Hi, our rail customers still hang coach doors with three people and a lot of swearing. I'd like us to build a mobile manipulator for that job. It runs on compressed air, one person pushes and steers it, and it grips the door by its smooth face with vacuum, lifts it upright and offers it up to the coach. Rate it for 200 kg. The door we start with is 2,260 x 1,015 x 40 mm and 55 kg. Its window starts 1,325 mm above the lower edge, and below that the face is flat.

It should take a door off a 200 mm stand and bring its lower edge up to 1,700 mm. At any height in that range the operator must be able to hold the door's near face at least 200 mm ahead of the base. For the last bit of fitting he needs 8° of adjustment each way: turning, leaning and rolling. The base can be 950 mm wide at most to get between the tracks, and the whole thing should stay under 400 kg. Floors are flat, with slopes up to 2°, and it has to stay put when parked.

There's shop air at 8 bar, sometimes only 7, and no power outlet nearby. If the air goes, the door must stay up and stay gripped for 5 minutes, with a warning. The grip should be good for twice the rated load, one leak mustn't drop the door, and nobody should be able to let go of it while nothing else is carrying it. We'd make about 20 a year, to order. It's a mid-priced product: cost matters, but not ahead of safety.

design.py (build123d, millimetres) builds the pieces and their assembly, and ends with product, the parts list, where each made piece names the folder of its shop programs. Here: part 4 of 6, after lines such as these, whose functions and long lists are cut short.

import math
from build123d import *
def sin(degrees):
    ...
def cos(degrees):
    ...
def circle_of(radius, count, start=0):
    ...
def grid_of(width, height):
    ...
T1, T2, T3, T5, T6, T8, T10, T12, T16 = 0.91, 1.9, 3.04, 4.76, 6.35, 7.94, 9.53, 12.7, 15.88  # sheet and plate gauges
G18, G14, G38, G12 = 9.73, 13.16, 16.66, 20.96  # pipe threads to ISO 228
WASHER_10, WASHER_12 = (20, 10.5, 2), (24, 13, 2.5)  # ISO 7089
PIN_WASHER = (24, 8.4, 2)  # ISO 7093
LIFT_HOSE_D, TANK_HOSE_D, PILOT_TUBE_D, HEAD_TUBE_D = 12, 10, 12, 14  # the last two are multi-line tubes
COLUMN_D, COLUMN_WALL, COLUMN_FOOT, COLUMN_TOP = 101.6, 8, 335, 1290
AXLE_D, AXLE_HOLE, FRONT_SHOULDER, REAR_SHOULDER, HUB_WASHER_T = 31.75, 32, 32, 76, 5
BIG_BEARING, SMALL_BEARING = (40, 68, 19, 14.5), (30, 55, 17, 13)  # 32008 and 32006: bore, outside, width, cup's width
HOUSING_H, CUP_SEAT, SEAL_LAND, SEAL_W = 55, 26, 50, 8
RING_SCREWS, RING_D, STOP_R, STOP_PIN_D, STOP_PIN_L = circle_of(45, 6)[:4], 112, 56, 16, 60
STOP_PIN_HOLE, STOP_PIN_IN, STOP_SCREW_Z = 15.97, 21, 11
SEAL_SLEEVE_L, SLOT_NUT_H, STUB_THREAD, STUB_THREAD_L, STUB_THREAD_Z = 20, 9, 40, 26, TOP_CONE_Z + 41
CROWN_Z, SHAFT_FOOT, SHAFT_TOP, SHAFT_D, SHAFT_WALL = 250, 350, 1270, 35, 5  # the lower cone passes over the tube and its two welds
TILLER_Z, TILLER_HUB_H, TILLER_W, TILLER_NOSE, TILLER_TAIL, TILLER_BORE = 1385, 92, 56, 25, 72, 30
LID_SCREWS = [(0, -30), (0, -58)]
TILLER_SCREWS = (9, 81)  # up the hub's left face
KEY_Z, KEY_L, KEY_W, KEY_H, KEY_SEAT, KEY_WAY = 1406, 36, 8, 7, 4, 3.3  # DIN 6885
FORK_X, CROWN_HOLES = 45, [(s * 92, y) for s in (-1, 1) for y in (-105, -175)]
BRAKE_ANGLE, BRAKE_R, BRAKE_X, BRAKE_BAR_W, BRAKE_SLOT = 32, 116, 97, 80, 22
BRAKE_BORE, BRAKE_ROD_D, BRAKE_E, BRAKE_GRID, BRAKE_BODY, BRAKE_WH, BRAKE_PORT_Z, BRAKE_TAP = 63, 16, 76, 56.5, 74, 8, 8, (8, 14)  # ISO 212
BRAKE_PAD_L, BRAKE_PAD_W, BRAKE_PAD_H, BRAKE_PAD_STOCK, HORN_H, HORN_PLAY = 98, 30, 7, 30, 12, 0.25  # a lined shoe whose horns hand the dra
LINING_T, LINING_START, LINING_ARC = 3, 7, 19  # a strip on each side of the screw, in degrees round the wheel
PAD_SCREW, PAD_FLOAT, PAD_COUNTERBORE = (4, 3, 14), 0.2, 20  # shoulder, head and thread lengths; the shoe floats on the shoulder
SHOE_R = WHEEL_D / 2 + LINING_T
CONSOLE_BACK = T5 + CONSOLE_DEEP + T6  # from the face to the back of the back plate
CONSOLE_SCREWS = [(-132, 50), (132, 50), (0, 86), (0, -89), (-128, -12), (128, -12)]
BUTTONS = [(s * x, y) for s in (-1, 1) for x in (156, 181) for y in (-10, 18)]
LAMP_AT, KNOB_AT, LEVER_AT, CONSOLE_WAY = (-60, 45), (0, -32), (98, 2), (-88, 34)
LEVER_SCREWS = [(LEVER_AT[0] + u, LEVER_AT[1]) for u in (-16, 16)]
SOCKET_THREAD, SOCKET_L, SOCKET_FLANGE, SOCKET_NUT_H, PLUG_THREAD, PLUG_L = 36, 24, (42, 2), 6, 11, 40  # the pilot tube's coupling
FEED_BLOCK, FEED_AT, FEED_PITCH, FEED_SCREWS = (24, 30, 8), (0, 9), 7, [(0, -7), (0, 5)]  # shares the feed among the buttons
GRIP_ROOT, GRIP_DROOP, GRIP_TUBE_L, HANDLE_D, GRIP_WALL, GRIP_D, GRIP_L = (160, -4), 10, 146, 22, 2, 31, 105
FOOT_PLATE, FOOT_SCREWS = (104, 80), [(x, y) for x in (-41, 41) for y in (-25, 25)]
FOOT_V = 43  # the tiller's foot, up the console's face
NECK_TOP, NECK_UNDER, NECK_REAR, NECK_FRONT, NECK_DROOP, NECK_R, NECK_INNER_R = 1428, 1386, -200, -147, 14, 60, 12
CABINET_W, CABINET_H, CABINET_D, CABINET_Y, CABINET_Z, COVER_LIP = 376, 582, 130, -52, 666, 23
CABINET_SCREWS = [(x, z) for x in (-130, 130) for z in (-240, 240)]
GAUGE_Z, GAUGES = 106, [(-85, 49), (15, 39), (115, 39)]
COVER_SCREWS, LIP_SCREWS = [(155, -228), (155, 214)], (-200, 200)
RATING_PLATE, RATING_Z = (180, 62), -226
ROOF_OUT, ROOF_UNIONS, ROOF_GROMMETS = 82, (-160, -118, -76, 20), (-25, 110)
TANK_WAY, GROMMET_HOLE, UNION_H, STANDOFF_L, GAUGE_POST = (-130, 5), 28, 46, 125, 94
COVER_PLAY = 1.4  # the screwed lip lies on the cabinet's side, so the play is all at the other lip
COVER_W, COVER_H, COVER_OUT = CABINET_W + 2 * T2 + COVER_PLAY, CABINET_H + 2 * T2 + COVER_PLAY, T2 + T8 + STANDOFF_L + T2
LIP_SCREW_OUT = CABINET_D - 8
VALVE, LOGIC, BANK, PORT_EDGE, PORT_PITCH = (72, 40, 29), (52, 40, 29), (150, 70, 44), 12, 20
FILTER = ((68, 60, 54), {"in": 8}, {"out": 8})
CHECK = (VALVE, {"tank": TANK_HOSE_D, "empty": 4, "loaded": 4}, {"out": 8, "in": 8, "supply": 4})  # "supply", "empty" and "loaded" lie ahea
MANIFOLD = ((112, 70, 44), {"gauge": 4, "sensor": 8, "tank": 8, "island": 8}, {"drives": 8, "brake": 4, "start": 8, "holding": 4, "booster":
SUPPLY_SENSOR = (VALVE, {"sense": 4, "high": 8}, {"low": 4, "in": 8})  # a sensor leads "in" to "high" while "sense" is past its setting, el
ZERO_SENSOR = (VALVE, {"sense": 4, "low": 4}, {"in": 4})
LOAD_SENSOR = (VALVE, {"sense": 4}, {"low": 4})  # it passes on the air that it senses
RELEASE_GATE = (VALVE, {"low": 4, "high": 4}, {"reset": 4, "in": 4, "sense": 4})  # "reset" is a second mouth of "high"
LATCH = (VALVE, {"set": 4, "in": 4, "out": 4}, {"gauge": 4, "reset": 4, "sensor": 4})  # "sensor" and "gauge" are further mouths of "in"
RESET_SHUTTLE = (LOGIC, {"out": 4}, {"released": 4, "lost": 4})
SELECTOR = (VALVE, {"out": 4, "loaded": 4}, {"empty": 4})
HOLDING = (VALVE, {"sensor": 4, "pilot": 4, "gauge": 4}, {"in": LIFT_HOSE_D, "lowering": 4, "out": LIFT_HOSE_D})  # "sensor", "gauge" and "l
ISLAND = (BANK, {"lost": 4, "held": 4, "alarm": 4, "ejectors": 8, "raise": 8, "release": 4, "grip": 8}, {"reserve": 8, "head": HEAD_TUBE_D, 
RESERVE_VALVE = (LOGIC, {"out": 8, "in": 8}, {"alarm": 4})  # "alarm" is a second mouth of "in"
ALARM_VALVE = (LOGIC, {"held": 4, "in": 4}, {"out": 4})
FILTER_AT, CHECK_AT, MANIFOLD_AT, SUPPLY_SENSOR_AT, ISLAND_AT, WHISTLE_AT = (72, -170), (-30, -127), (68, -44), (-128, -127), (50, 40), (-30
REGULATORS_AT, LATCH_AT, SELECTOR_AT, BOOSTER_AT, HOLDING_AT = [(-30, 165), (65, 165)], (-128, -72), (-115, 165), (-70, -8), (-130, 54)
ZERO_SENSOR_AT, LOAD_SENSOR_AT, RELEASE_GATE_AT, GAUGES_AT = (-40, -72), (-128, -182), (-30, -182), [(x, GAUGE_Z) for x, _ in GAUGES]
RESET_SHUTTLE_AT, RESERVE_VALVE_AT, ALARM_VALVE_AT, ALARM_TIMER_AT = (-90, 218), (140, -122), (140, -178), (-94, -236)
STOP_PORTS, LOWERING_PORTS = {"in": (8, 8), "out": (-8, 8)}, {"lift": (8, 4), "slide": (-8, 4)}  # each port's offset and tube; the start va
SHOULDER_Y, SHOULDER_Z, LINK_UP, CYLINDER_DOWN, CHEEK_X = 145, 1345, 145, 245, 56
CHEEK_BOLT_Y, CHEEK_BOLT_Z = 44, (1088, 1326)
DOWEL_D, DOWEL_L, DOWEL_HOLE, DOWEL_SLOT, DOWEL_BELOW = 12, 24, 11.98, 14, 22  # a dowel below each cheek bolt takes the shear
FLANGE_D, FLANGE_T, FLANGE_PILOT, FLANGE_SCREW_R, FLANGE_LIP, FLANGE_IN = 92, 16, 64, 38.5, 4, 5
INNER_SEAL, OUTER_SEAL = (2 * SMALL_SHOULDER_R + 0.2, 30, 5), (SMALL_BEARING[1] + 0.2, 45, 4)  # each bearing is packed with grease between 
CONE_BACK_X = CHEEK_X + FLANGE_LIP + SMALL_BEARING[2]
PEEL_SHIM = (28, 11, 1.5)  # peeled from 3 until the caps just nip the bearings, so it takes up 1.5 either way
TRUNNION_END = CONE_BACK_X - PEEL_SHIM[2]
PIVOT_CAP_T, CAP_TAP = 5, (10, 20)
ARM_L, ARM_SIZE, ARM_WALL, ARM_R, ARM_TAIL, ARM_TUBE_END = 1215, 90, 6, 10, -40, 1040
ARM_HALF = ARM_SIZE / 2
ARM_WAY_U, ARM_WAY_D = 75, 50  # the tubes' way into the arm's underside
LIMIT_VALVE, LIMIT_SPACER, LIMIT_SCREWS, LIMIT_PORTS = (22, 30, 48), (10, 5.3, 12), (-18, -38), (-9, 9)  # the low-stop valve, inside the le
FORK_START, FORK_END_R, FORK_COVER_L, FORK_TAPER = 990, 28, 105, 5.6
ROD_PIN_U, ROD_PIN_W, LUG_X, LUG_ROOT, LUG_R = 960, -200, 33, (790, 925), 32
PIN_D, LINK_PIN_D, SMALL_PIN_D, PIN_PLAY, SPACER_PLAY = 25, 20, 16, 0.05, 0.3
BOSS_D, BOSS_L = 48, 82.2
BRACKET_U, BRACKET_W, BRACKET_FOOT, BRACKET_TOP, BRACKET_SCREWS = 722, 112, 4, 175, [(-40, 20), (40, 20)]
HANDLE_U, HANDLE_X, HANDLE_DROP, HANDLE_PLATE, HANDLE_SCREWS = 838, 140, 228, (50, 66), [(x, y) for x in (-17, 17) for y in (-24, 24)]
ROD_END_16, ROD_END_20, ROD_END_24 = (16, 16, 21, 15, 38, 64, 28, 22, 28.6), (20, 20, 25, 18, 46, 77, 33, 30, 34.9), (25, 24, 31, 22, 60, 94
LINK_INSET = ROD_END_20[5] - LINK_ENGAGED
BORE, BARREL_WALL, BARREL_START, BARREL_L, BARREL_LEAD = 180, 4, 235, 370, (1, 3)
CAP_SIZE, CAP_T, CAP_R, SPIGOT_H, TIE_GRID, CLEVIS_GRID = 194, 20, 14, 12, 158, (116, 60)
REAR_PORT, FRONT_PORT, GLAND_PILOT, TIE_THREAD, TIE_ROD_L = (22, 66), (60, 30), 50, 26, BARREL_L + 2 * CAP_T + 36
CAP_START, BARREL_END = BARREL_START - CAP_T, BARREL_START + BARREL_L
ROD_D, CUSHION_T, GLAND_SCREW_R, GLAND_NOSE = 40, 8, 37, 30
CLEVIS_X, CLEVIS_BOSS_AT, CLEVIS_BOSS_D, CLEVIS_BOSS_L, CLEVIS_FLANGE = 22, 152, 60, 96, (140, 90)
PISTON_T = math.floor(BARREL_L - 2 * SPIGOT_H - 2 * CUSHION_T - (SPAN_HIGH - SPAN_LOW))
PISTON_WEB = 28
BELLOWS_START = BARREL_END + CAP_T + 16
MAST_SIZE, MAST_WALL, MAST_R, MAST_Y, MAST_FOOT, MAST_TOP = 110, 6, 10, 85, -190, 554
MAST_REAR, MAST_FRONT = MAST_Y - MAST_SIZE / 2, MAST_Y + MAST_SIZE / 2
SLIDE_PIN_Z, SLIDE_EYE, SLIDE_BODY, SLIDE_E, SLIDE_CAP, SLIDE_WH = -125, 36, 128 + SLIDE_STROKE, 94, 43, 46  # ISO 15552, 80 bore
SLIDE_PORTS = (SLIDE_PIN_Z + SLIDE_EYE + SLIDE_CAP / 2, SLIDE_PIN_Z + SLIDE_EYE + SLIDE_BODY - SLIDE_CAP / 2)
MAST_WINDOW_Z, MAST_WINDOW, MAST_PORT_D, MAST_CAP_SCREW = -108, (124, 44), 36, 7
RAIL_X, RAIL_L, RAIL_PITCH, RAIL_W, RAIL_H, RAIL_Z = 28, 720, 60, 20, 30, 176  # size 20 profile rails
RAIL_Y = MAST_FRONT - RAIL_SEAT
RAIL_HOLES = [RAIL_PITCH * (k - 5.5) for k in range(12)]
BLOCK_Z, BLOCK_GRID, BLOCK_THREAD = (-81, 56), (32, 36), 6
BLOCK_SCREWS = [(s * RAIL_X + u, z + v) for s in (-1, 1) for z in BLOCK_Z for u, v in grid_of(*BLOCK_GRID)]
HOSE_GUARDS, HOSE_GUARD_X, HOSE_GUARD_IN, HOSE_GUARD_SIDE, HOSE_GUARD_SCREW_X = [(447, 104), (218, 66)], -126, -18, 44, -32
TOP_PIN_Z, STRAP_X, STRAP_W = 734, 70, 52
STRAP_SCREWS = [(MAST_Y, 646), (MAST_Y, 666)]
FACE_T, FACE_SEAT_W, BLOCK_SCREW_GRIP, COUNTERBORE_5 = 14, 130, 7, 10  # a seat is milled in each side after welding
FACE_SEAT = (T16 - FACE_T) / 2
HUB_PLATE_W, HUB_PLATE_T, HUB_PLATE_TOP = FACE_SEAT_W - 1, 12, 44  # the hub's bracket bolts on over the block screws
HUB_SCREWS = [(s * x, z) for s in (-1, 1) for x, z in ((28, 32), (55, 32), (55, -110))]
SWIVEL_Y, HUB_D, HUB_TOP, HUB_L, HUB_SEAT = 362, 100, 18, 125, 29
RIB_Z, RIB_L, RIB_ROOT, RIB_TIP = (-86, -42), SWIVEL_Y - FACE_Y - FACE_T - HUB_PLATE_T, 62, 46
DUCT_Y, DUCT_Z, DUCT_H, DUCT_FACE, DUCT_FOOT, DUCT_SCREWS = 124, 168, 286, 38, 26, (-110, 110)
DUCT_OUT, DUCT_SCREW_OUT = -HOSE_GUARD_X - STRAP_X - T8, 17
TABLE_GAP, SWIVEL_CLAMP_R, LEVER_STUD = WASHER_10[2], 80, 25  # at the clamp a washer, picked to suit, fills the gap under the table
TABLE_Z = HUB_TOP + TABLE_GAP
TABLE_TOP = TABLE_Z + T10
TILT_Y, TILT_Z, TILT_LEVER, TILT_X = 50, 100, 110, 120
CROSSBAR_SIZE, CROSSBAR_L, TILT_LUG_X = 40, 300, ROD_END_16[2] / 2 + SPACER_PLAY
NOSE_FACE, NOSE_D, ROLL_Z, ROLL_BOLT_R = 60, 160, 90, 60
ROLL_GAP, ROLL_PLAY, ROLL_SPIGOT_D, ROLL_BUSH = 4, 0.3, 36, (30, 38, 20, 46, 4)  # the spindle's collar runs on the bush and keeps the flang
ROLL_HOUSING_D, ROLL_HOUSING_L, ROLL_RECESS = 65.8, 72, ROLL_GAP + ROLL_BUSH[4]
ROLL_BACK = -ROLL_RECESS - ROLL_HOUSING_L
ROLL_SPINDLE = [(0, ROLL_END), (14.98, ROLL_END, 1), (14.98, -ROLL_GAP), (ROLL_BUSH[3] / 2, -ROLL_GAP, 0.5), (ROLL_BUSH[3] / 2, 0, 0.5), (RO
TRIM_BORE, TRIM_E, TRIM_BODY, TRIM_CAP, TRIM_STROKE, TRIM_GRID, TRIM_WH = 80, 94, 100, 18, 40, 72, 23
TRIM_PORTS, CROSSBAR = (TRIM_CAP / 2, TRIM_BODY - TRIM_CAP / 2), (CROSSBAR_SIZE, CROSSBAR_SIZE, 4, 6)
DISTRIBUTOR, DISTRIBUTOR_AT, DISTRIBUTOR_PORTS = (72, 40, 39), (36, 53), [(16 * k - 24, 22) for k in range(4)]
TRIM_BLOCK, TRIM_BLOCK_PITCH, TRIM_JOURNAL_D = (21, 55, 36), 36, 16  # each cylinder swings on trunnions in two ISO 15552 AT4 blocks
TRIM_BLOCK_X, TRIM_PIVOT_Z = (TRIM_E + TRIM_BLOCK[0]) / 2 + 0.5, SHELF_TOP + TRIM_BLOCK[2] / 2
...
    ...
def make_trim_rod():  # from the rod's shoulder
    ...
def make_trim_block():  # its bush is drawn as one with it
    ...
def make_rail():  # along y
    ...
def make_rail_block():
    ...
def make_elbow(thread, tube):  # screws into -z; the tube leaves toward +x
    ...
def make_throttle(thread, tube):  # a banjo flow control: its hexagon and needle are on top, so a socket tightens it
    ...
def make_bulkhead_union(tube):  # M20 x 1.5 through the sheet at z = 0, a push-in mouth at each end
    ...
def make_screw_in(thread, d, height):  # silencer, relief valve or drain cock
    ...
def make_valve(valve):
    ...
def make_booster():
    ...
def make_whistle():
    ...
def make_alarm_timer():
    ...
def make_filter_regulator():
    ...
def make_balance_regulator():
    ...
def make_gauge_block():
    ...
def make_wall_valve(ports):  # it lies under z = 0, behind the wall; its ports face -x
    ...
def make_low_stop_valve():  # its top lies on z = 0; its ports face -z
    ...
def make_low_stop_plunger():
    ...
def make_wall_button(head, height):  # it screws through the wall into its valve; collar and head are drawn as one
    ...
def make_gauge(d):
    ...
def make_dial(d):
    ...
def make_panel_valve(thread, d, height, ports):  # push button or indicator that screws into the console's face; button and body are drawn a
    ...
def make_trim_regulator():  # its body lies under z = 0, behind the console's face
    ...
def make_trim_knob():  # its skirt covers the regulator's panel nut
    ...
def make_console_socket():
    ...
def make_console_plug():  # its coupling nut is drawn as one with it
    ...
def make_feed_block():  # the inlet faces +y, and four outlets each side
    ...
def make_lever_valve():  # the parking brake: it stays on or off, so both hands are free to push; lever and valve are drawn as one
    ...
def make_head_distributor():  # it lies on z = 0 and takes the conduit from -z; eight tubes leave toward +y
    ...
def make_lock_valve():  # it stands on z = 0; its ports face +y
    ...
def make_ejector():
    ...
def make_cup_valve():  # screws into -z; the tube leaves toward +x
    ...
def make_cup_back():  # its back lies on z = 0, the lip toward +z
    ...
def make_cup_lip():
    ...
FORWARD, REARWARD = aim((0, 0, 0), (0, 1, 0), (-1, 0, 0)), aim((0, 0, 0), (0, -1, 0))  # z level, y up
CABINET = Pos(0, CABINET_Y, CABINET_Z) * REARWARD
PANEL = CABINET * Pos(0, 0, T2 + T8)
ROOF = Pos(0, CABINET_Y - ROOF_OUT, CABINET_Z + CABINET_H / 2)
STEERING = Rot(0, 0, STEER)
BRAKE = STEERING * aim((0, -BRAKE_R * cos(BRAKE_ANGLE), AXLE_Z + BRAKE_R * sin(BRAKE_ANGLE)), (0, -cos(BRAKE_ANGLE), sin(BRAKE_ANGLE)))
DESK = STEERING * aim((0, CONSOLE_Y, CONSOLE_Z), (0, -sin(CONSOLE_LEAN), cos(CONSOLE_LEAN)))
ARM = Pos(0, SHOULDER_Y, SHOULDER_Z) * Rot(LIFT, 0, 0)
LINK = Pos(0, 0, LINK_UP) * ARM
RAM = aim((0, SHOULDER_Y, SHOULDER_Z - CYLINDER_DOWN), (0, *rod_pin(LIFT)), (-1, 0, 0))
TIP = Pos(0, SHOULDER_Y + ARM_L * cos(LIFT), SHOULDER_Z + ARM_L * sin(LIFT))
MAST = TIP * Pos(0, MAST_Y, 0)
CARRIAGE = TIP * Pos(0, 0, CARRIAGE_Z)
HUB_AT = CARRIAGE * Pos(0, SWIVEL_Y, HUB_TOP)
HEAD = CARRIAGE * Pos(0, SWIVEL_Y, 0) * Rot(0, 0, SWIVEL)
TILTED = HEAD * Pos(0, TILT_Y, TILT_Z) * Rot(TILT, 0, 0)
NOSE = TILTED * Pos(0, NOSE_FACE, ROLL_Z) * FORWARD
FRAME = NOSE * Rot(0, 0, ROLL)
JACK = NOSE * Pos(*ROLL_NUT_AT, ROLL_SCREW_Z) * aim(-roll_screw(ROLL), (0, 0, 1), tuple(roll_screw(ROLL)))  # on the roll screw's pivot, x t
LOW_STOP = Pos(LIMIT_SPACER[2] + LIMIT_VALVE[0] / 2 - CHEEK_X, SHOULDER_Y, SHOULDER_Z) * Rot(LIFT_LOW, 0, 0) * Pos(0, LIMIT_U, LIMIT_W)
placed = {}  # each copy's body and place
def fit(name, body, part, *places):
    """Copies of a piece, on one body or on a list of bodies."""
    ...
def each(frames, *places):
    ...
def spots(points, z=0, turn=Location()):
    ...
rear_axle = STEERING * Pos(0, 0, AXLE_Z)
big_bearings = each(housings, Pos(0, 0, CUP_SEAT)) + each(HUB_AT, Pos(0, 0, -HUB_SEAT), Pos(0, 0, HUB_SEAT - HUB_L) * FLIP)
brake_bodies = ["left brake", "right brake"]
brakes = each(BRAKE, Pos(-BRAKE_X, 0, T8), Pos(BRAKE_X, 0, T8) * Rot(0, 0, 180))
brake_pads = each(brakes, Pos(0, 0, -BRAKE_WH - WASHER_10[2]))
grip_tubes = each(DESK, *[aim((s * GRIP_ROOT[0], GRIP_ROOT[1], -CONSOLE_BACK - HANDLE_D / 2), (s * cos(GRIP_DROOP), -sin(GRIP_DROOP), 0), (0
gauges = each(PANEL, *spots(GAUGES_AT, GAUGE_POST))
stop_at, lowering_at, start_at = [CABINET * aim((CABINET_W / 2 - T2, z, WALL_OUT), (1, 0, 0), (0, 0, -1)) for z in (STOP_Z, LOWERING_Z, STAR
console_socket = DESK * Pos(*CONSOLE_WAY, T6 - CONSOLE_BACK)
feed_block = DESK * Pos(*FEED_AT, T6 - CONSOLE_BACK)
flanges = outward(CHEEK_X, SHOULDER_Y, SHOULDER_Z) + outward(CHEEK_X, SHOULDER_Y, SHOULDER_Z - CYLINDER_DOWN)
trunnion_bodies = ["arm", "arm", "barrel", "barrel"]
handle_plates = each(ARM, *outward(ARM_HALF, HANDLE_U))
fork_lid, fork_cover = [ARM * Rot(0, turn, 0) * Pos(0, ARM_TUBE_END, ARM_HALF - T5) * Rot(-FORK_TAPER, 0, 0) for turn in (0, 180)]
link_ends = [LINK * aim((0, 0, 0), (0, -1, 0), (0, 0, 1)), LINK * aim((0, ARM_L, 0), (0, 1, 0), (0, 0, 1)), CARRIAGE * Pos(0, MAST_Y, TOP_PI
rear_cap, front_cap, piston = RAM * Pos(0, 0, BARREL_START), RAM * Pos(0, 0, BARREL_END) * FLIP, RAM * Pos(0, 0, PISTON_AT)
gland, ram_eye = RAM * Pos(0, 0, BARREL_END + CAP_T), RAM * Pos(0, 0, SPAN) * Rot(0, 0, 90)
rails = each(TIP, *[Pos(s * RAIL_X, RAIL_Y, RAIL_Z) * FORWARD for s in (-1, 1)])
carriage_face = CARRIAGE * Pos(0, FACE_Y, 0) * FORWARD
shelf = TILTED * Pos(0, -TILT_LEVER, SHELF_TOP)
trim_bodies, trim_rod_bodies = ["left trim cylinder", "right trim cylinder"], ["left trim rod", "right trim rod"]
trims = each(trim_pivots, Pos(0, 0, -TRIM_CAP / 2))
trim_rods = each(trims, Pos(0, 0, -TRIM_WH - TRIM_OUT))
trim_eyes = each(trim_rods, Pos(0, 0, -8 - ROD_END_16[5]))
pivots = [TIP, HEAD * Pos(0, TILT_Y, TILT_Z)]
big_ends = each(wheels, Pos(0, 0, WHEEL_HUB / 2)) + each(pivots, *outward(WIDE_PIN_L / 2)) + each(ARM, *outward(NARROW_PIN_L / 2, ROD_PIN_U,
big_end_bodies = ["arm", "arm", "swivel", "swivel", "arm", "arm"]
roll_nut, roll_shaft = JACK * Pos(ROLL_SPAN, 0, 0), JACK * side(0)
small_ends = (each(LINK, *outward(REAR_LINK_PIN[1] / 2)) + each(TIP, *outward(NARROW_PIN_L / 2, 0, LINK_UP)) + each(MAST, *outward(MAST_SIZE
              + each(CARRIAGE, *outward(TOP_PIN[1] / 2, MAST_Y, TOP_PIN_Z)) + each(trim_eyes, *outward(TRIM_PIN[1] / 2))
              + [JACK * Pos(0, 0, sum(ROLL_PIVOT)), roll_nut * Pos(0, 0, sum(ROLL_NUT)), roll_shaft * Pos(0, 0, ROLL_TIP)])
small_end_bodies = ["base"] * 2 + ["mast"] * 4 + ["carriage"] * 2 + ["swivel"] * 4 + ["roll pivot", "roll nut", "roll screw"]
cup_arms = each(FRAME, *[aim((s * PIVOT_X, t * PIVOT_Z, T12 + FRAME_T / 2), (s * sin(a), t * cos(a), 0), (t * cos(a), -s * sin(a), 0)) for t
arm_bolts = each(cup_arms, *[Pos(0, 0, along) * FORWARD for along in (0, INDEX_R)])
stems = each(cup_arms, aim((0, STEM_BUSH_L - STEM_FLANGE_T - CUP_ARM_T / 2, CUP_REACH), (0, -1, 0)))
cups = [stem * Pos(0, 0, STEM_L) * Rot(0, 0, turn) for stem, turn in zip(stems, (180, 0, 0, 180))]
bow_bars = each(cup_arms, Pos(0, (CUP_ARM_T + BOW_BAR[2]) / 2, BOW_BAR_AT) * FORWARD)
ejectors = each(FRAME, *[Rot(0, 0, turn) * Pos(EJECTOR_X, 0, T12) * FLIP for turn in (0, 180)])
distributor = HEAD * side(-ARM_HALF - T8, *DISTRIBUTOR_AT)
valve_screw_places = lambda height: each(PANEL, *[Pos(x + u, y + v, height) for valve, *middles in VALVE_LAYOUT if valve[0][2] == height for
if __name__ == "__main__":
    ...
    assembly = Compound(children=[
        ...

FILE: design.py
        *fit("Bearing cup 32008", ["base", "base", "carriage", "carriage"], make_bearing_cup(*BIG_BEARING), *big_bearings),  # Bearing cup 32008
        *fit("Bearing cone 32008", ["steering", "steering", "swivel", "swivel"], make_bearing_cone(*BIG_BEARING), *big_bearings),  # Bearing cone 32008
        *fit("Shaft seal", ["base", "base", "carriage", "carriage"], make_ring(BIG_BEARING[1] + 0.2, SEAL_LAND, SEAL_W), *each(big_bearings, Pos(0, 0, HUB_SEAT - SEAL_W - 0.5))),  # Shaft seal
        *fit("Seal sleeve", ["steering", "swivel"], make_seal_sleeve(), *each(big_bearings[1::2], Pos(0, 0, BIG_BEARING[2]))),  # Seal sleeve
        *fit("Slotted nut", ["steering"] * 2 + ["swivel"] * 2, make_slotted_nut(), *each(big_bearings[1::2], *[Pos(0, 0, BIG_BEARING[2] + SEAL_SLEEVE_L + z) for z in (0, SLOT_NUT_H)])),  # Slotted nut
        *fit("Fork crown", "steering", make_fork_crown(), STEERING * Pos(0, 0, CROWN_Z - T10)),  # Fork crown
        *fit("Lower stub", "steering", make_lower_stub(), STEERING * Pos(0, 0, CROWN_Z)),  # Lower stub
        *fit("Steering tube", "steering", make_steering_tube(), Pos(0, 0, SHAFT_FOOT)),  # Steering tube
        *fit("Upper stub", "steering", make_upper_stub(), STEERING * Pos(0, 0, SHAFT_TOP)),  # Upper stub
        *fit("Fork cheek", "steering", make_fork_cheek(), *each(rear_axle, *pair(FORK_X, T10))),  # Fork cheek
        *fit("Rear axle", "steering", make_rear_axle(), rear_axle * side(0)),  # Rear axle
        *fit("Brake bar", "steering", make_brake_bar(), BRAKE),  # Brake bar
        *fit("Brake cylinder", "steering", make_brake_cylinder(), *brakes),  # Brake cylinder
        *fit("Brake rod", brake_bodies, make_brake_rod(), *brakes),  # Brake rod
        *fit("Brake pad", brake_bodies, make_brake_pad(), *brake_pads),  # Brake pad
        *fit("Brake lining", sorted(2 * brake_bodies), make_brake_lining(), *each(brake_pads, *[side(0, 0, -BRAKE_PAD_H - SHOE_R) * Rot(0, 0, 90 + turn) for turn in (LINING_START, -LINING_START - LINING_ARC)])),  # Brake lining
        *fit("Pad washer", brake_bodies, make_ring(*WASHER_10), *brake_pads),  # Pad washer
        *fit("Pad screw", brake_bodies, make_shoulder_screw(*PAD_SCREW), *each(brake_pads, FLIP)),  # Pad screw
        *fit("Brake screw", "steering", make_button_screw(8, 20), *each(brakes, *spots(grid_of(BRAKE_GRID, BRAKE_GRID), -T8, FLIP))),  # Brake screw
        *fit("Small elbow", "steering", make_elbow(G18, 6), *[brake * aim((BRAKE_E / 2, 0, BRAKE_PORT_Z), (1, 0, 0), (0, s * sin(BRAKE_ANGLE), cos(BRAKE_ANGLE))) for brake, s in zip(brakes, (-1, 1))]),  # Small elbow
        *fit("Stop ring", "base", make_stop_ring(), Pos(0, 0, COLUMN_TOP + HOUSING_H)),  # Stop ring
        *fit("Ring screw", "base", make_cap_screw(6, 16), *spots(RING_SCREWS, COLUMN_TOP + HOUSING_H + T6)),  # Ring screw
        *fit("Tiller key", "steering", make_key(), STEERING * aim((TILLER_BORE / 2 - KEY_SEAT, 0, KEY_Z), (1, 0, 0), (0, 0, 1))),  # Tiller key
        *fit("Tiller hub", "steering", make_tiller_hub(), STEERING * Pos(0, 0, TILLER_Z)),  # Tiller hub
        *fit("Tiller set screw", "steering", make_set_screw(), *each(STEERING, side(TILLER_W / 2, 0, KEY_Z), side(STOP_PIN_D / 2 + 10, -STOP_R, TILLER_Z + STOP_SCREW_Z))),  # Tiller set screw
        *fit("Tiller screw", "steering", make_button_screw(6, 12), *[STEERING * aim((-TILLER_W / 2, 0, TILLER_Z + z), (-1, 0, 0)) for z in TILLER_SCREWS]),  # Tiller screw
        *fit("Stop pin", "steering", make_dowel(STOP_PIN_D, STOP_PIN_L), STEERING * Pos(0, -STOP_R, TILLER_Z + STOP_PIN_IN - STOP_PIN_L)),  # Stop pin
        *fit("Tiller lid", "steering", make_tiller_lid(), STEERING * Pos(0, 0, TILLER_Z + TILLER_HUB_H)),  # Tiller lid
        *fit("Lid screw", "steering", make_button_screw(5, 10), *each(STEERING, *spots(LID_SCREWS, TILLER_Z + TILLER_HUB_H + T3))),  # Lid screw
        *fit("Tiller side", "steering", make_tiller_side(), *each(STEERING, *pair(TILLER_W / 2 - T3, T3, 0, TILLER_Z))),  # Tiller side
        *fit("Tiller back", "steering", make_tiller_back(), STEERING * aim((0, *neck_corner(NECK_TOP, NECK_REAR)), (0, 1, 0), (0, 0, -1))),  # Tiller back
        *fit("Tiller belly", "steering", make_tiller_belly(), STEERING * aim((0, *neck_corner(NECK_UNDER + T3 / cos(NECK_DROOP), NECK_FRONT - T3)), (0, 1, 0), (0, 0, -1))),  # Tiller belly
        *fit("Tiller foot", "steering", make_tiller_foot(), DESK * Pos(0, FOOT_V, -CONSOLE_BACK - T6)),  # Tiller foot
        *fit("Console back", "steering", make_console_back(), DESK * Pos(0, 0, -CONSOLE_BACK)),  # Console back
        *fit("Console socket", "steering", make_console_socket(), console_socket),  # Console socket
        *fit("Socket nut", "steering", make_nut(SOCKET_THREAD, SOCKET_NUT_H), console_socket * Pos(0, 0, -T6) * FLIP),  # Socket nut
        *fit("Console plug", "steering", make_console_plug(), console_socket * Pos(0, 0, PLUG_THREAD - SOCKET_L) * FLIP),  # Console plug
        *fit("Feed block", "steering", make_feed_block(), feed_block),  # Feed block
        *fit("Feed screw", "steering", make_button_screw(4, 12), *each(feed_block, *spots(FEED_SCREWS, FEED_BLOCK[2]))),  # Feed screw
        *fit("Foot screw", "steering", make_button_screw(5, 12), *each(DESK * Pos(0, FOOT_V, T6 - CONSOLE_BACK), *spots(FOOT_SCREWS))),  # Foot screw
        *fit("Grip tube", "steering", make_grip_tube(), *grip_tubes),  # Grip tube
        *fit("Grip", ["steering"] * 2 + ["arm"] * 2, make_grip(), *each(grip_tubes, Pos(0, 0, GRIP_TUBE_L + 3 - GRIP_L)), *[ARM * Pos(s * HANDLE_X, HANDLE_U, GRIP_L - 3 - HANDLE_DROP) * FLIP for s in (-1, 1)]),  # Grip
        *fit("Lever valve", "steering", make_lever_valve(), DESK * Pos(*LEVER_AT, -CONSOLE_BACK)),  # Lever valve
        *fit("Lever screw", "steering", make_button_screw(5, 12), *each(DESK, *spots(LEVER_SCREWS, T6 - CONSOLE_BACK))),  # Lever screw
        *fit("Console rim", "steering", make_console_rim(), DESK * Pos(0, 0, T6 - CONSOLE_BACK)),  # Console rim
        *fit("Console face", "steering", make_console_face(), DESK * Pos(0, 0, -T5)),  # Console face
        *fit("Console screw", "steering", make_button_screw(4, 40), *each(DESK, *spots(CONSOLE_SCREWS))),  # Console screw
        *fit("Button", "steering", make_panel_valve(12, 16, 7, 2), *each(DESK, *spots(BUTTONS))),  # Button
        *fit("Vacuum indicator", "steering", make_panel_valve(20, 28, 12, 1), DESK * Pos(*LAMP_AT)),  # Vacuum indicator
        *fit("Knob dial", "steering", make_knob_dial(), DESK * Pos(*KNOB_AT)),  # Knob dial
        *fit("Trim regulator", "steering", make_trim_regulator(), DESK * Pos(*KNOB_AT, -T5)),  # Trim regulator
        *fit("Trim knob", "steering", make_trim_knob(), DESK * Pos(*KNOB_AT, T2 + 1)),  # Trim knob

        *fit("Cabinet", "base", make_cabinet(), CABINET),  # Cabinet
        *fit("Valve plate", "base", make_valve_plate(), CABINET * Pos(0, 0, T2)),  # Valve plate
        *fit("Cabinet screw", "base", make_cap_screw(8, 20), *each(PANEL, *spots(CABINET_SCREWS))),  # Cabinet screw
        *fit("Filter regulator", "base", make_filter_regulator(), PANEL * Pos(*FILTER_AT)),  # Filter regulator
        *fit("Balance regulator", "base", make_balance_regulator(), *each(PANEL, *spots(REGULATORS_AT))),  # Balance regulator
        *fit("Check valve", "base", make_valve(CHECK), PANEL * Pos(*CHECK_AT)),  # Check valve
        *fit("Selector valve", "base", make_valve(SELECTOR), PANEL * Pos(*SELECTOR_AT)),  # Selector valve
        *fit("Zero sensor", "base", make_valve(ZERO_SENSOR), PANEL * Pos(*ZERO_SENSOR_AT)),  # Zero sensor
        *fit("Release gate", "base", make_valve(RELEASE_GATE), PANEL * Pos(*RELEASE_GATE_AT)),  # Release gate
        *fit("Reset shuttle", "base", make_valve(RESET_SHUTTLE), PANEL * Pos(*RESET_SHUTTLE_AT)),  # Reset shuttle
        *fit("Reserve valve", "base", make_valve(RESERVE_VALVE), PANEL * Pos(*RESERVE_VALVE_AT)),  # Reserve valve
        *fit("Alarm valve", "base", make_valve(ALARM_VALVE), PANEL * Pos(*ALARM_VALVE_AT)),  # Alarm valve
        *fit("Alarm timer", "base", make_alarm_timer(), PANEL * Pos(*ALARM_TIMER_AT)),  # Alarm timer
        *fit("Supply sensor", "base", make_valve(SUPPLY_SENSOR), PANEL * Pos(*SUPPLY_SENSOR_AT)),  # Supply sensor
        *fit("Load sensor", "base", make_valve(LOAD_SENSOR), PANEL * Pos(*LOAD_SENSOR_AT)),  # Load sensor
        *fit("Load latch", "base", make_valve(LATCH), PANEL * Pos(*LATCH_AT)),  # Load latch
        *fit("Booster", "base", make_booster(), PANEL * Pos(*BOOSTER_AT)),  # Booster
        *fit("Holding valve", "base", make_valve(HOLDING), PANEL * Pos(*HOLDING_AT)),  # Holding valve
        *fit("Manifold", "base", make_valve(MANIFOLD), PANEL * Pos(*MANIFOLD_AT)),  # Manifold
        *fit("Valve island", "base", make_valve(ISLAND), PANEL * Pos(*ISLAND_AT)),  # Valve island
        *fit("Whistle", "base", make_whistle(), PANEL * Pos(*WHISTLE_AT)),  # Whistle
        *fit("Gauge block", "base", make_gauge_block(), *each(PANEL, *spots(GAUGES_AT))),  # Gauge block
        *fit("Stop valve", "base", make_wall_valve(STOP_PORTS), stop_at),  # Stop valve
        *fit("Stop button", "base", make_wall_button(40, 39), stop_at * Pos(0, 0, T2)),  # Stop button
        *fit("Lowering valve", "base", make_wall_valve(LOWERING_PORTS), lowering_at),  # Lowering valve
        *fit("Lowering button", "base", make_wall_button(22, 14), lowering_at * Pos(0, 0, T2)),  # Lowering button
        *fit("Start valve", "base", make_wall_valve(STOP_PORTS), start_at),  # Start valve
        *fit("Start button", "base", make_wall_button(22, 14), start_at * Pos(0, 0, T2)),  # Start button
        *fit("Short valve screw", "base", make_cap_screw(5, 35), *valve_screw_places(VALVE[2])),  # Short valve screw
        *fit("Valve screw", "base", make_cap_screw(5, 50), *valve_screw_places(BANK[2])),  # Valve screw
        *fit("Long valve screw", "base", make_cap_screw(5, 60), *valve_screw_places(FILTER[0][2])),  # Long valve screw
        *fit("Supply gauge", "base", make_gauge(GAUGES[0][1]), gauges[0]),  # Supply gauge
        *fit("Supply dial", "base", make_dial(GAUGES[0][1]), gauges[0] * Pos(0, 0, 31)),  # Supply dial
        *fit("Balance gauge", "base", make_gauge(GAUGES[1][1]), *gauges[1:]),  # Balance gauge
        *fit("Balance dial", "base", make_dial(GAUGES[1][1]), *each(gauges[1:], Pos(0, 0, 31))),  # Balance dial
        *fit("Lift union", "base", make_bulkhead_union(LIFT_HOSE_D), ROOF * Pos(ROOF_UNIONS[0], 0, 0)),  # Lift union
        *fit("Bulkhead union", "base", make_bulkhead_union(8), *[ROOF * Pos(x, 0, 0) for x in ROOF_UNIONS[1:]]),  # Bulkhead union
        *fit("Thin nut M20", ["base"] * 4 + ["link"] * 2 + ["carriage", "steering"], make_nut(20, 10), *[ROOF * Pos(x, 0, -T2) * FLIP for x in ROOF_UNIONS], *each(link_ends, Pos(0, 0, -ROD_END_20[5]) * FLIP), DESK * Pos(*KNOB_AT, T2)),  # Thin nut M20
        *fit("Grommet", "base", make_grommet(GROMMET_HOLE, T2), *[ROOF * Pos(x, 0, 0) for x in ROOF_GROMMETS], CABINET * Pos(*TANK_WAY) * FLIP),  # Grommet
        *fit("Standoff", "base", make_standoff(), *each(PANEL, *spots(COVER_SCREWS))),  # Standoff
        *fit("Cabinet cover", "base", make_cabinet_cover(), CABINET * Pos(COVER_PLAY / 2, 0, COVER_OUT) * FLIP),  # Cabinet cover
        *fit("Cover screw", "base", make_button_screw(6, 12), *each(CABINET, *spots(COVER_SCREWS, COVER_OUT))),  # Cover screw
        *fit("Lip screw", "base", make_button_screw(4, 8), *[CABINET * aim((-CABINET_W / 2 - T2, z, LIP_SCREW_OUT), (-1, 0, 0)) for z in LIP_SCREWS]),  # Lip screw
        *fit("Clinch nut M4", "base", make_clinch_nut(4), *[CABINET * side(T2 - CABINET_W / 2, z, LIP_SCREW_OUT) for z in LIP_SCREWS]),  # Clinch nut M4
        *fit("Rating plate", "base", make_rating_plate(), CABINET * Pos(0, RATING_Z, COVER_OUT)),  # Rating plate

        *fit("Cheek", "base", make_cheek(), *pair(CHEEK_X, T10, SHOULDER_Y, SHOULDER_Z)),  # Cheek
        *fit("Cheek bolt", "base", make_hex_bolt(12, 25), *[p for z in CHEEK_BOLT_Z for p in outward(CHEEK_X + T10 + 2.5, CHEEK_BOLT_Y, z)]),  # Cheek bolt
        *fit("Cheek dowel", "base", make_pull_dowel(), *[p for z in CHEEK_BOLT_Z for p in outward(CHEEK_X + T10 - DOWEL_L, CHEEK_BOLT_Y, z - DOWEL_BELOW)]),  # Cheek dowel
        *fit("Low-stop valve", "base", make_low_stop_valve(), LOW_STOP),  # Low-stop valve
        *fit("Low-stop plunger", "low-stop plunger", make_low_stop_plunger(), LOW_STOP),  # Low-stop plunger
        *fit("Low-stop spacer", "base", make_ring(*LIMIT_SPACER), *[LOW_STOP * side(-LIMIT_VALVE[0] / 2 - LIMIT_SPACER[2], 0, w) for w in LIMIT_SCREWS]),  # Low-stop spacer
        *fit("Low-stop screw", "base", make_button_screw(5, 40), *[LOW_STOP * side(LIMIT_VALVE[0] / 2, 0, w) for w in LIMIT_SCREWS]),  # Low-stop screw
        *fit("Washer M12", ["base"] * 4 + ["cup frame"] * 4, make_ring(*WASHER_12), *[p for z in CHEEK_BOLT_Z for p in outward(CHEEK_X + T10, CHEEK_BOLT_Y, z)], *each(stems, FLIP)),  # Washer M12
        *fit("Bearing flange", "base", make_bearing_flange(), *flanges),  # Bearing flange
        *fit("Flange screw", "base", make_cap_screw(5, 25), *each(flanges, *spots(circle_of(FLANGE_SCREW_R, 6), T10 + FLANGE_T))),  # Flange screw
        *fit("Bearing cup 32006", "base", make_bearing_cup(*SMALL_BEARING), *each(flanges, Pos(0, 0, FLANGE_LIP))),  # Bearing cup 32006
        *fit("Bearing cone 32006", trunnion_bodies, make_bearing_cone(*SMALL_BEARING), *each(flanges, Pos(0, 0, FLANGE_LIP))),  # Bearing cone 32006
        *fit("Inner seal", "base", make_ring(*INNER_SEAL), *each(flanges, Pos(0, 0, 1 - FLANGE_IN))),  # Inner seal
        *fit("Outer seal", "base", make_ring(*OUTER_SEAL), *each(flanges, Pos(0, 0, T10 + FLANGE_T - OUTER_SEAL[2]))),  # Outer seal
        *fit("Trunnion", ["arm", "barrel"], make_trunnion(), ARM * side(0), RAM * side(0)),  # Trunnion
        *fit("Peel shim", trunnion_bodies, make_ring(*PEEL_SHIM), *each(flanges, Pos(0, 0, TRUNNION_END - CHEEK_X))),  # Peel shim
        *fit("Pivot cap", trunnion_bodies + ["cup frame"], make_pivot_cap(), *each(flanges, Pos(0, 0, CONE_BACK_X - CHEEK_X)), FRAME * Pos(0, 0, ROLL_SPINDLE[0][1]) * FLIP),  # Pivot cap
        *fit("Pivot screw", trunnion_bodies + ["cup frame"] + big_end_bodies, make_button_screw(10, 20), *[placed[f"Pivot cap-{k}"][1] * Pos(0, 0, PIVOT_CAP_T) for k in range(1, 6)], *each(big_ends[6:], Pos(0, 0, HUB_WASHER_T))),  # Pivot screw
        *fit("Arm tube", "arm", make_arm_tube(), ARM * FORWARD),  # Arm tube
        *fit("Arm grommet", "arm", make_grommet(ARM_WAY_D, ARM_WALL), ARM * Pos(0, ARM_WAY_U, -ARM_HALF) * FLIP),  # Arm grommet
        *fit("Arm fork", "arm", make_arm_fork(), *each(ARM, *pair(ARM_HALF, T8, FORK_START))),  # Arm fork
        *fit("Fork cover", "arm", make_fork_cover(), fork_cover),  # Fork cover
        *fit("Fork lid", "arm", make_fork_lid(), fork_lid),  # Fork lid
        *fit("Rod lug", "arm", make_rod_lug(), *each(ARM, *pair(LUG_X, T8, ROD_PIN_U, ROD_PIN_W))),  # Rod lug
        *fit("Rod pin", "arm", make_rod_pin(), ARM * side(0, ROD_PIN_U, ROD_PIN_W)),  # Rod pin
        *fit("Rod spacer", "arm", make_rod_spacer(), *each(ARM, *outward(ROD_END_24[2] / 2, ROD_PIN_U, ROD_PIN_W))),  # Rod spacer
        *fit("Bracket side", "arm", make_bracket_side(), *each(ARM, *pair(ARM_HALF, T5, BRACKET_U))),  # Bracket side
        *fit("Bracket web", "arm", make_bracket_web(), ARM * Pos(0, BRACKET_U - BRACKET_W / 2 + 6, ARM_HALF) * FORWARD),  # Bracket web
        *fit("Bracket screw", "arm", make_hex_bolt(6, 12), *each(ARM, *[p for u, w in BRACKET_SCREWS for p in outward(ARM_HALF + T5, BRACKET_U + u, w)])),  # Bracket screw
        *fit("Handle plate", "arm", make_handle_plate(), *handle_plates),  # Handle plate
        *fit("Handle stub", "arm", make_handle_stub(), *[ARM * aim((s * (ARM_HALF + T5), HANDLE_U, 0), (s, 0, 0), (0, 0, 1)) for s in (-1, 1)]),  # Handle stub
        *fit("Handle bar", "arm", make_handle_bar(), *[ARM * aim((s * HANDLE_X, HANDLE_U, -HANDLE_DROP), (0, 0, 1), (s, 0, 0)) for s in (-1, 1)]),  # Handle bar
        *fit("Handle screw", "arm", make_button_screw(6, 12), *each(handle_plates, *spots(HANDLE_SCREWS, T5))),  # Handle screw
        *fit("Link", "link", make_link(), LINK * Pos(0, LINK_INSET, 0) * FORWARD),  # Link
        *fit("Rod end M20", ["link", "link", "carriage"], make_rod_end(*ROD_END_20), *link_ends),  # Rod end M20
        *fit("Rod end ball M20", ["base", "mast", "carriage"], make_rod_end_ball(*ROD_END_20), *link_ends),  # Rod end ball M20
        *fit("Rear link pin", "base", make_rear_link_pin(), LINK * side(0)),  # Rear link pin
        *fit("Rear link spacer", "base", make_rear_link_spacer(), *each(LINK, *outward(ROD_END_20[2] / 2))),  # Rear link spacer
        *fit("Front link pin", "mast", make_front_link_pin(), TIP * side(0, 0, LINK_UP)),  # Front link pin
        *fit("Front link spacer", "mast", make_front_link_spacer(), *each(TIP, *outward(ROD_END_20[2] / 2, 0, LINK_UP))),  # Front link spacer
        *fit("Pin washer", small_end_bodies, make_ring(*PIN_WASHER), *small_ends),  # Pin washer
        *fit("Pin screw", small_end_bodies, make_button_screw(8, 12), *each(small_ends, Pos(0, 0, PIN_WASHER[2]))),  # Pin screw

        *fit("Clevis plate", "barrel", make_clevis_plate(), *[RAM * aim((x, 0, 0), (1, 0, 0), (0, 0, 1)) for x in (-CLEVIS_X - T10, CLEVIS_X)]),  # Clevis plate
        *fit("Clevis boss", "barrel", make_clevis_boss(), RAM * side(-CLEVIS_BOSS_L / 2, 0, CLEVIS_BOSS_AT)),  # Clevis boss
        *fit("Clevis flange", "barrel", make_clevis_flange(), RAM * Pos(0, 0, CAP_START - T10)),  # Clevis flange
        *fit("Clevis screw", "barrel", make_cap_screw(8, 25), *each(RAM, *spots(grid_of(*CLEVIS_GRID), CAP_START - T10, FLIP))),  # Clevis screw
        *fit("Rear cap", "barrel", make_rear_cap(), rear_cap),  # Rear cap
        *fit("Front cap", "barrel", make_front_cap(), front_cap),  # Front cap
        *fit("Cap O-ring", "barrel", make_o_ring(175, 3.5), *each([rear_cap, front_cap], Pos(0, 0, 5.9))),  # Cap O-ring

        *fit("Cushion", "barrel", make_cushion(), *each([rear_cap, front_cap], Pos(0, 0, SPIGOT_H))),  # Cushion
        *fit("Barrel", "barrel", make_barrel(), rear_cap),  # Barrel
        *fit("Tie rod", "barrel", make_tie_rod(), *each(RAM, *spots(grid_of(TIE_GRID, TIE_GRID), BARREL_START + (BARREL_L - TIE_ROD_L) / 2))),  # Tie rod
        *fit("Locknut M12", ["barrel"] * 8 + ["cup frame"] * 4, make_locknut(12, 10.8, 3.6), *each([rear_cap, front_cap], *spots(grid_of(TIE_GRID, TIE_GRID), -CAP_T, FLIP)), *each(stems, Pos(0, 0, -2.5) * FLIP)),  # Locknut M12
        *fit("Gland", "barrel", make_gland(), gland),  # Gland
        *fit("Gland screw", "barrel", make_cap_screw(6, 20), *each(gland, *spots(circle_of(GLAND_SCREW_R, 4), 8))),  # Gland screw
        *fit("Rod wiper", "barrel", make_ring(50.2, ROD_D, 7), gland * Pos(0, 0, GLAND_NOSE - 7)),  # Rod wiper
        *fit("Silencer", "barrel", make_screw_in(G12, 24, 78), front_cap * Pos(*FRONT_PORT, -CAP_T) * FLIP),  # Silencer
        *fit("Hose-burst valve", "barrel", make_elbow(G12, LIFT_HOSE_D), rear_cap * Pos(*REAR_PORT, -CAP_T) * FLIP),  # Hose-burst valve
        *fit("Piston", "piston", make_piston(), piston),  # Piston
        *fit("Piston seal", "piston", make_piston_seal(), piston * Pos(0, 0, 8.1)),  # Piston seal
        *fit("Guide band", "piston", make_ring(BORE - 0.1, BORE - 3.1, 14.8), piston * Pos(0, 0, 28.1)),  # Guide band
        *fit("Piston rod", "piston", make_piston_rod(), piston * Pos(0, 0, PISTON_T)),  # Piston rod
        *fit("Piston nut", "piston", make_nut(24, 21.5), piston * Pos(0, 0, PISTON_T - PISTON_WEB) * FLIP),  # Piston nut
        *fit("Thin nut M24", "piston", make_nut(24, 12), ram_eye * Pos(0, 0, -ROD_END_24[5]) * FLIP),  # Thin nut M24
        *fit("Rod end M24", "piston", make_rod_end(*ROD_END_24), ram_eye),  # Rod end M24
        *fit("Rod end ball M24", "arm", make_rod_end_ball(*ROD_END_24), ram_eye),  # Rod end ball M24
        *fit("Bellows", "piston", make_bellows(), RAM * Pos(0, 0, BELLOWS_START)),  # Bellows

        *fit("Mast", "mast", make_mast(), MAST),  # Mast
        *fit("Mast lug", "mast", make_mast_lug(), *each(TIP, *pair(LUG_X, T8))),  # Mast lug
        *fit("Pivot boss", ["mast", "cradle"], make_pivot_boss(), *each(pivots, side(-BOSS_L / 2))),  # Pivot boss
        *fit("Pivot bush", ["mast"] * 2 + ["cradle"] * 2, make_flanged_bush(PIN_D, 32, 20, 39, 3.5), *each(pivots, *outward(BOSS_L / 2))),  # Pivot bush
        *fit("Wide pin", ["arm", "swivel"], make_wide_pin(), *each(pivots, side(0))),  # Wide pin
        *fit("Slide cylinder", "mast", make_slide_cylinder(), MAST * Pos(0, 0, SLIDE_PIN_Z)),  # Slide cylinder
        *fit("Slide rod", "carriage", make_slide_rod(), link_ends[2] * Pos(0, 0, -ROD_END_20[5] - 10)),  # Slide rod
        *fit("Slide elbow", "mast", make_throttle(G38, 8), *[MAST * aim((0, -SLIDE_E / 2, z), (0, -1, 0), x) for z, x in zip(SLIDE_PORTS, ((0, 0, -1), (-1, 0, 1)))]),  # Slide elbow
        *fit("Foot pin", "mast", make_foot_pin(), MAST * side(0, 0, SLIDE_PIN_Z)),  # Foot pin
        *fit("Foot spacer", "mast", make_foot_spacer(), *each(MAST, *outward(25, 0, SLIDE_PIN_Z))),  # Foot spacer
        *fit("Mast cap", "mast", make_mast_cap(), MAST * Pos(0, 0, MAST_TOP)),  # Mast cap
        *fit("Mast cap screw", "mast", make_tapping_screw(), *each(MAST, *outward(MAST_SIZE / 2, 0, MAST_TOP - MAST_CAP_SCREW))),  # Mast cap screw
        *fit("Rail", "mast", make_rail(), *rails),  # Rail
        *fit("Rail screw", "mast", make_cap_screw(5, 14), *each(rails, *[Pos(0, y, 9) for y in RAIL_HOLES])),  # Rail screw
        *fit("Upper hose guard", "mast", make_upper_hose_guard(), TIP * aim((HOSE_GUARD_X, MAST_REAR - T2, HOSE_GUARDS[0][0]), (0, 1, 0))),  # Upper hose guard
        *fit("Lower hose guard", "mast", make_lower_hose_guard(), TIP * aim((HOSE_GUARD_X, MAST_REAR - T2, HOSE_GUARDS[1][0]), (0, 1, 0))),  # Lower hose guard
        *fit("Hose duct", "carriage", make_hose_duct(), CARRIAGE * aim((-STRAP_X - T8, DUCT_Y, DUCT_Z), (-1, 0, 0))),  # Hose duct
        *fit("Hose guard screw", ["mast"] * 4 + ["carriage"] * 2, make_button_screw(5, 8), *[TIP * Pos(HOSE_GUARD_SCREW_X, MAST_REAR - T2, z + v) * REARWARD for z, h in HOSE_GUARDS for v in hose_guard_screws(h)], *each(placed["Hose duct-1"][1], *[Pos(DUCT_SCREW_OUT, z, T2) for z in DUCT_SCREWS])),  # Hose guard screw
        *fit("Rail block", "carriage", make_rail_block(), *[CARRIAGE * Pos(s * RAIL_X, RAIL_Y, z) * FORWARD for z in BLOCK_Z for s in (-1, 1)]),  # Rail block
        *fit("Block screw", "carriage", make_cap_screw(5, 12), *each(carriage_face, *spots(BLOCK_SCREWS, BLOCK_SCREW_GRIP))),  # Block screw
        *fit("Carriage face", "carriage", make_carriage_face(), carriage_face * Pos(0, 0, -FACE_SEAT)),  # Carriage face
        *fit("Strap", "carriage", make_strap(), *each(CARRIAGE, *pair(STRAP_X, T8))),  # Strap
        *fit("Strap screw", "carriage", make_button_screw(5, 8), *[CARRIAGE * side(STRAP_X + T8, *at) for at in STRAP_SCREWS]),  # Strap screw
        *fit("Top pin", "carriage", make_top_pin(), CARRIAGE * side(0, MAST_Y, TOP_PIN_Z)),  # Top pin
        *fit("Top spacer", "carriage", make_top_spacer(), *each(CARRIAGE, *outward(ROD_END_20[2] / 2, MAST_Y, TOP_PIN_Z))),  # Top spacer
        *fit("Hub plate", "carriage", make_hub_plate(), CARRIAGE * Pos(0, SWIVEL_Y - RIB_L, 0) * REARWARD),  # Hub plate
        *fit("Hub screw", "carriage", make_cap_screw(8, 25), *each(carriage_face, *spots(HUB_SCREWS, FACE_T + HUB_PLATE_T))),  # Hub screw
        *fit("Hub rib", "carriage", make_hub_rib(), *[CARRIAGE * Pos(0, SWIVEL_Y, z) for z in RIB_Z]),  # Hub rib
        *fit("Hub deck", "carriage", make_hub_deck(), HUB_AT * Pos(0, 0, -T12)),  # Hub deck
        *fit("Swivel hub", "carriage", make_swivel_hub(), HUB_AT),  # Swivel hub

        *fit("Swivel spindle", "swivel", make_swivel_spindle(), HEAD * Pos(0, 0, HUB_TOP)),  # Swivel spindle
        *fit("Swivel table", "swivel", make_swivel_table(), HEAD * Pos(0, 0, TABLE_Z)),  # Swivel table
        *fit("Clamp washer", "carriage", make_ring(*WASHER_10), *[CARRIAGE * Pos(SWIVEL_CLAMP_R, SWIVEL_Y, z) for z in (HUB_TOP, TABLE_TOP)]),  # Clamp washer
        *fit("Clamping lever", "carriage", make_clamping_lever(), CARRIAGE * Pos(SWIVEL_CLAMP_R, SWIVEL_Y, TABLE_TOP + WASHER_10[2]) * Rot(0, 0, 20)),  # Clamping lever
        *fit("Upright", "swivel", make_upright(), *each(HEAD, *pair(ARM_HALF, T8))),  # Upright
        *fit("Head distributor", "swivel", make_head_distributor(), distributor),  # Head distributor
        *fit("Distributor screw", "swivel", make_cap_screw(5, 45), *each(distributor, *spots(valve_screws(DISTRIBUTOR), -DISTRIBUTOR[2], FLIP))),  # Distributor screw
        *fit("Crossbar", "swivel", make_crossbar(), HEAD * side(0, TILT_Y - TILT_LEVER, TABLE_TOP + CROSSBAR_SIZE / 2)),  # Crossbar
        *fit("Trim lug", "swivel", make_trim_lug(), *each([HEAD * Pos(s * TILT_X, 0, 0) for s in (-1, 1)], *pair(TILT_LUG_X, T8, TILT_Y - TILT_LEVER, TILT_Z))),  # Trim lug
        *fit("Cradle side", "cradle", make_cradle_side(), *each(TILTED, *pair(LUG_X, T8))),  # Cradle side
        *fit("Shelf", "cradle", make_shelf(), shelf * Pos(0, 0, -T10)),  # Shelf
        *fit("Nose plate", "cradle", make_nose_plate(), NOSE * Pos(0, 0, -ROLL_GAP - T10)),  # Nose plate
        *fit("Nut boss", "cradle", make_nut_boss(), NOSE * Pos(*ROLL_NUT_AT, -NUT_BOSS[2])),  # Nut boss
        *fit("Roll housing", "cradle", make_roll_housing(), NOSE * Pos(0, 0, ROLL_BACK)),  # Roll housing
        *fit("Roll bush", "cradle", make_flanged_bush(*ROLL_BUSH), NOSE * Pos(0, 0, -ROLL_RECESS), NOSE * Pos(0, 0, ROLL_BACK) * FLIP),  # Roll bush
        *fit("Trim cylinder", trim_bodies, make_trim_cylinder(), *trims),  # Trim cylinder
        *fit("Trim throttle", sorted(2 * trim_bodies), make_throttle(G18, 6), *[trim * aim((0, TRIM_E / 2, z), (0, 1, 0), (-s, 0, 0)) for trim, s in zip(trims, (-1, 1)) for z in TRIM_PORTS]),  # Trim throttle
        *fit("Trim block", "cradle", make_trim_block(), *[shelf * Pos(s * TILT_X, 0, 0) * Rot(0, 0, turn) * Pos(TRIM_BLOCK_X, 0, 0) for s in (-1, 1) for turn in (0, 180)]),  # Trim block
        *fit("Trim screw", "cradle", make_cap_screw(8, 45), *each(shelf, *spots(TRIM_SCREWS, TRIM_BLOCK[2]))),  # Trim screw
        *fit("Tilt lock valve", "cradle", make_lock_valve(), shelf),  # Tilt lock valve
        *fit("Lock valve screw", "cradle", make_cap_screw(5, 35), *each(shelf, *spots(valve_screws(LOCK_VALVE), LOCK_VALVE[2]))),  # Lock valve screw
        *fit("Trim rod", trim_rod_bodies, make_trim_rod(), *trim_rods),  # Trim rod
        *fit("Thin nut M16", trim_rod_bodies, make_nut(16, 8), *each(trim_rods, FLIP)),  # Thin nut M16
        *fit("Rod end M16", trim_rod_bodies, make_rod_end(*ROD_END_16), *each(trim_eyes, FLIP * Rot(0, 0, 90))),  # Rod end M16
        *fit("Rod end ball M16", "swivel", make_rod_end_ball(*ROD_END_16), *each(trim_eyes, FLIP * Rot(0, 0, 90))),  # Rod end ball M16
        *fit("Trim pin", "swivel", make_trim_pin(), *each(trim_eyes, side(0))),  # Trim pin
        *fit("Roll spindle", "cup frame", make_roll_spindle(), FRAME),  # Roll spindle
        *fit("Roll flange", "cup frame", make_roll_flange(), FRAME),  # Roll flange
        *fit("Roll pivot", "roll pivot", make_roll_pivot(), JACK),  # Roll pivot
        *fit("Roll nut", "roll nut", make_roll_nut(), roll_nut),  # Roll nut
        *fit("Roll screw", "roll screw", make_roll_screw(), roll_shaft),  # Roll screw
        *fit("Roll collar", "roll screw", make_roll_collar(), roll_shaft * Pos(0, 0, JACK_BLOCK / 2 + COLLAR_PLAY)),  # Roll collar
        *fit("Hand wheel", "roll screw", make_hand_wheel(), roll_shaft * Pos(0, 0, ROLL_SHANK_END) * FLIP),  # Hand wheel
        *fit("Spring pin", "roll screw", make_spring_pin(), *[roll_shaft * side(0, 0, z) for z in ROLL_PINS]),  # Spring pin
        *fit("Frame plate", "cup frame", make_frame_plate(), FRAME * Pos(0, 0, T12), FRAME * Pos(0, 0, T12 + T5 + CUP_ARM_T)),  # Frame plate
        *fit("Frame spacer", "cup frame", make_frame_spacer(), *each(FRAME, *spots(circle_of(ROLL_BOLT_R, 6, 30), T12 + T5)), *each(arm_bolts, Pos(0, 0, -CUP_ARM_T / 2))),  # Frame spacer
        *fit("Frame screw", "cup frame", make_button_screw(10, 45), *each(FRAME, *spots(circle_of(ROLL_BOLT_R, 6, 30), T12 + FRAME_T))),  # Frame screw
        *fit("Frame post", "cup frame", make_nut(6, CUP_ARM_T), *each(FRAME, *spots(FRAME_POSTS, T12 + T5))),  # Frame post
        *fit("Post screw", "cup frame", make_button_screw(6, 12), *each(FRAME, *spots(FRAME_POSTS, T12, FLIP), *spots(FRAME_POSTS, T12 + FRAME_T))),  # Post screw
        *fit("Arm screw", "cup frame", make_button_screw(10, 50), *each(arm_bolts[::2], Pos(0, 0, FRAME_T / 2))),  # Arm screw
        *fit("Cup arm", "cup frame", make_cup_arm(), *cup_arms),  # Cup arm
        *fit("Index bolt", "cup frame", make_hex_bolt(10, 50), *each(arm_bolts[1::2], Pos(0, 0, FRAME_T / 2))),  # Index bolt
        *fit("Locknut M10", "cup frame", make_locknut(10, 8.4, 3), *each(arm_bolts, Pos(0, 0, -FRAME_T / 2) * FLIP)),  # Locknut M10
        *fit("Stem bush", "cup frame", make_flanged_bush(STEM_D, STEM_BUSH_D, STEM_BUSH_L, 28, STEM_FLANGE_T), *each(stems, Pos(0, 0, STEM_BUSH_L - STEM_FLANGE_T))),  # Stem bush
        *fit("Cup stem", "cup frame", make_cup_stem(), *stems),  # Cup stem
        *fit("Stem spring", "cup frame", make_stem_spring(), *each(stems, Pos(0, 0, STEM_BUSH_L))),  # Stem spring
        *fit("Stem nut", "cup frame", make_nut(16, STEM_NUT_H), *each(cups, FLIP)),  # Stem nut
        *fit("Cup back", "cup frame", make_cup_back(), *cups),  # Cup back
        *fit("Cup lip", "cup frame", make_cup_lip(), *cups),  # Cup lip
        *fit("Cup valve", "cup frame", make_cup_valve(), *[cup * aim((CUP_PORT_R, 0, 0), (0, 0, -1), (0, s, 0)) for cup, s in zip(cups, (1, -1, -1, 1))]),  # Cup valve
        *fit("Bow bar", "cup frame", make_bow_bar(), *bow_bars),  # Bow bar
        *fit("Bow handle", "cup frame", make_bow_handle(), *each(bow_bars, aim((0, BOW_BAR[1] / 2, 0), (0, 1, 0)))),  # Bow handle
        *fit("Bow screw", "cup frame", make_cap_screw(5, 25), *each(bow_bars, *[Pos(s * BOW_SPAN / 2, -BOW_BAR[1] / 2, 0) * REARWARD for s in (-1, 1)])),  # Bow screw
        *fit("Bar screw", "cup frame", make_cap_screw(5, 25), *each(bow_bars, *[Pos(s * BOW_BAR_SCREW, 0, BOW_BAR[2] / 2) for s in (-1, 1)])),  # Bar screw
        *fit("Bar nut", "cup frame", make_locknut(5, 4.7, 1.5), *each(bow_bars, *[Pos(s * BOW_BAR_SCREW, 0, -BOW_BAR[2] / 2 - CUP_ARM_WALL) * FLIP for s in (-1, 1)])),  # Bar nut
        *fit("Ejector", "cup frame", make_ejector(), *ejectors),  # Ejector
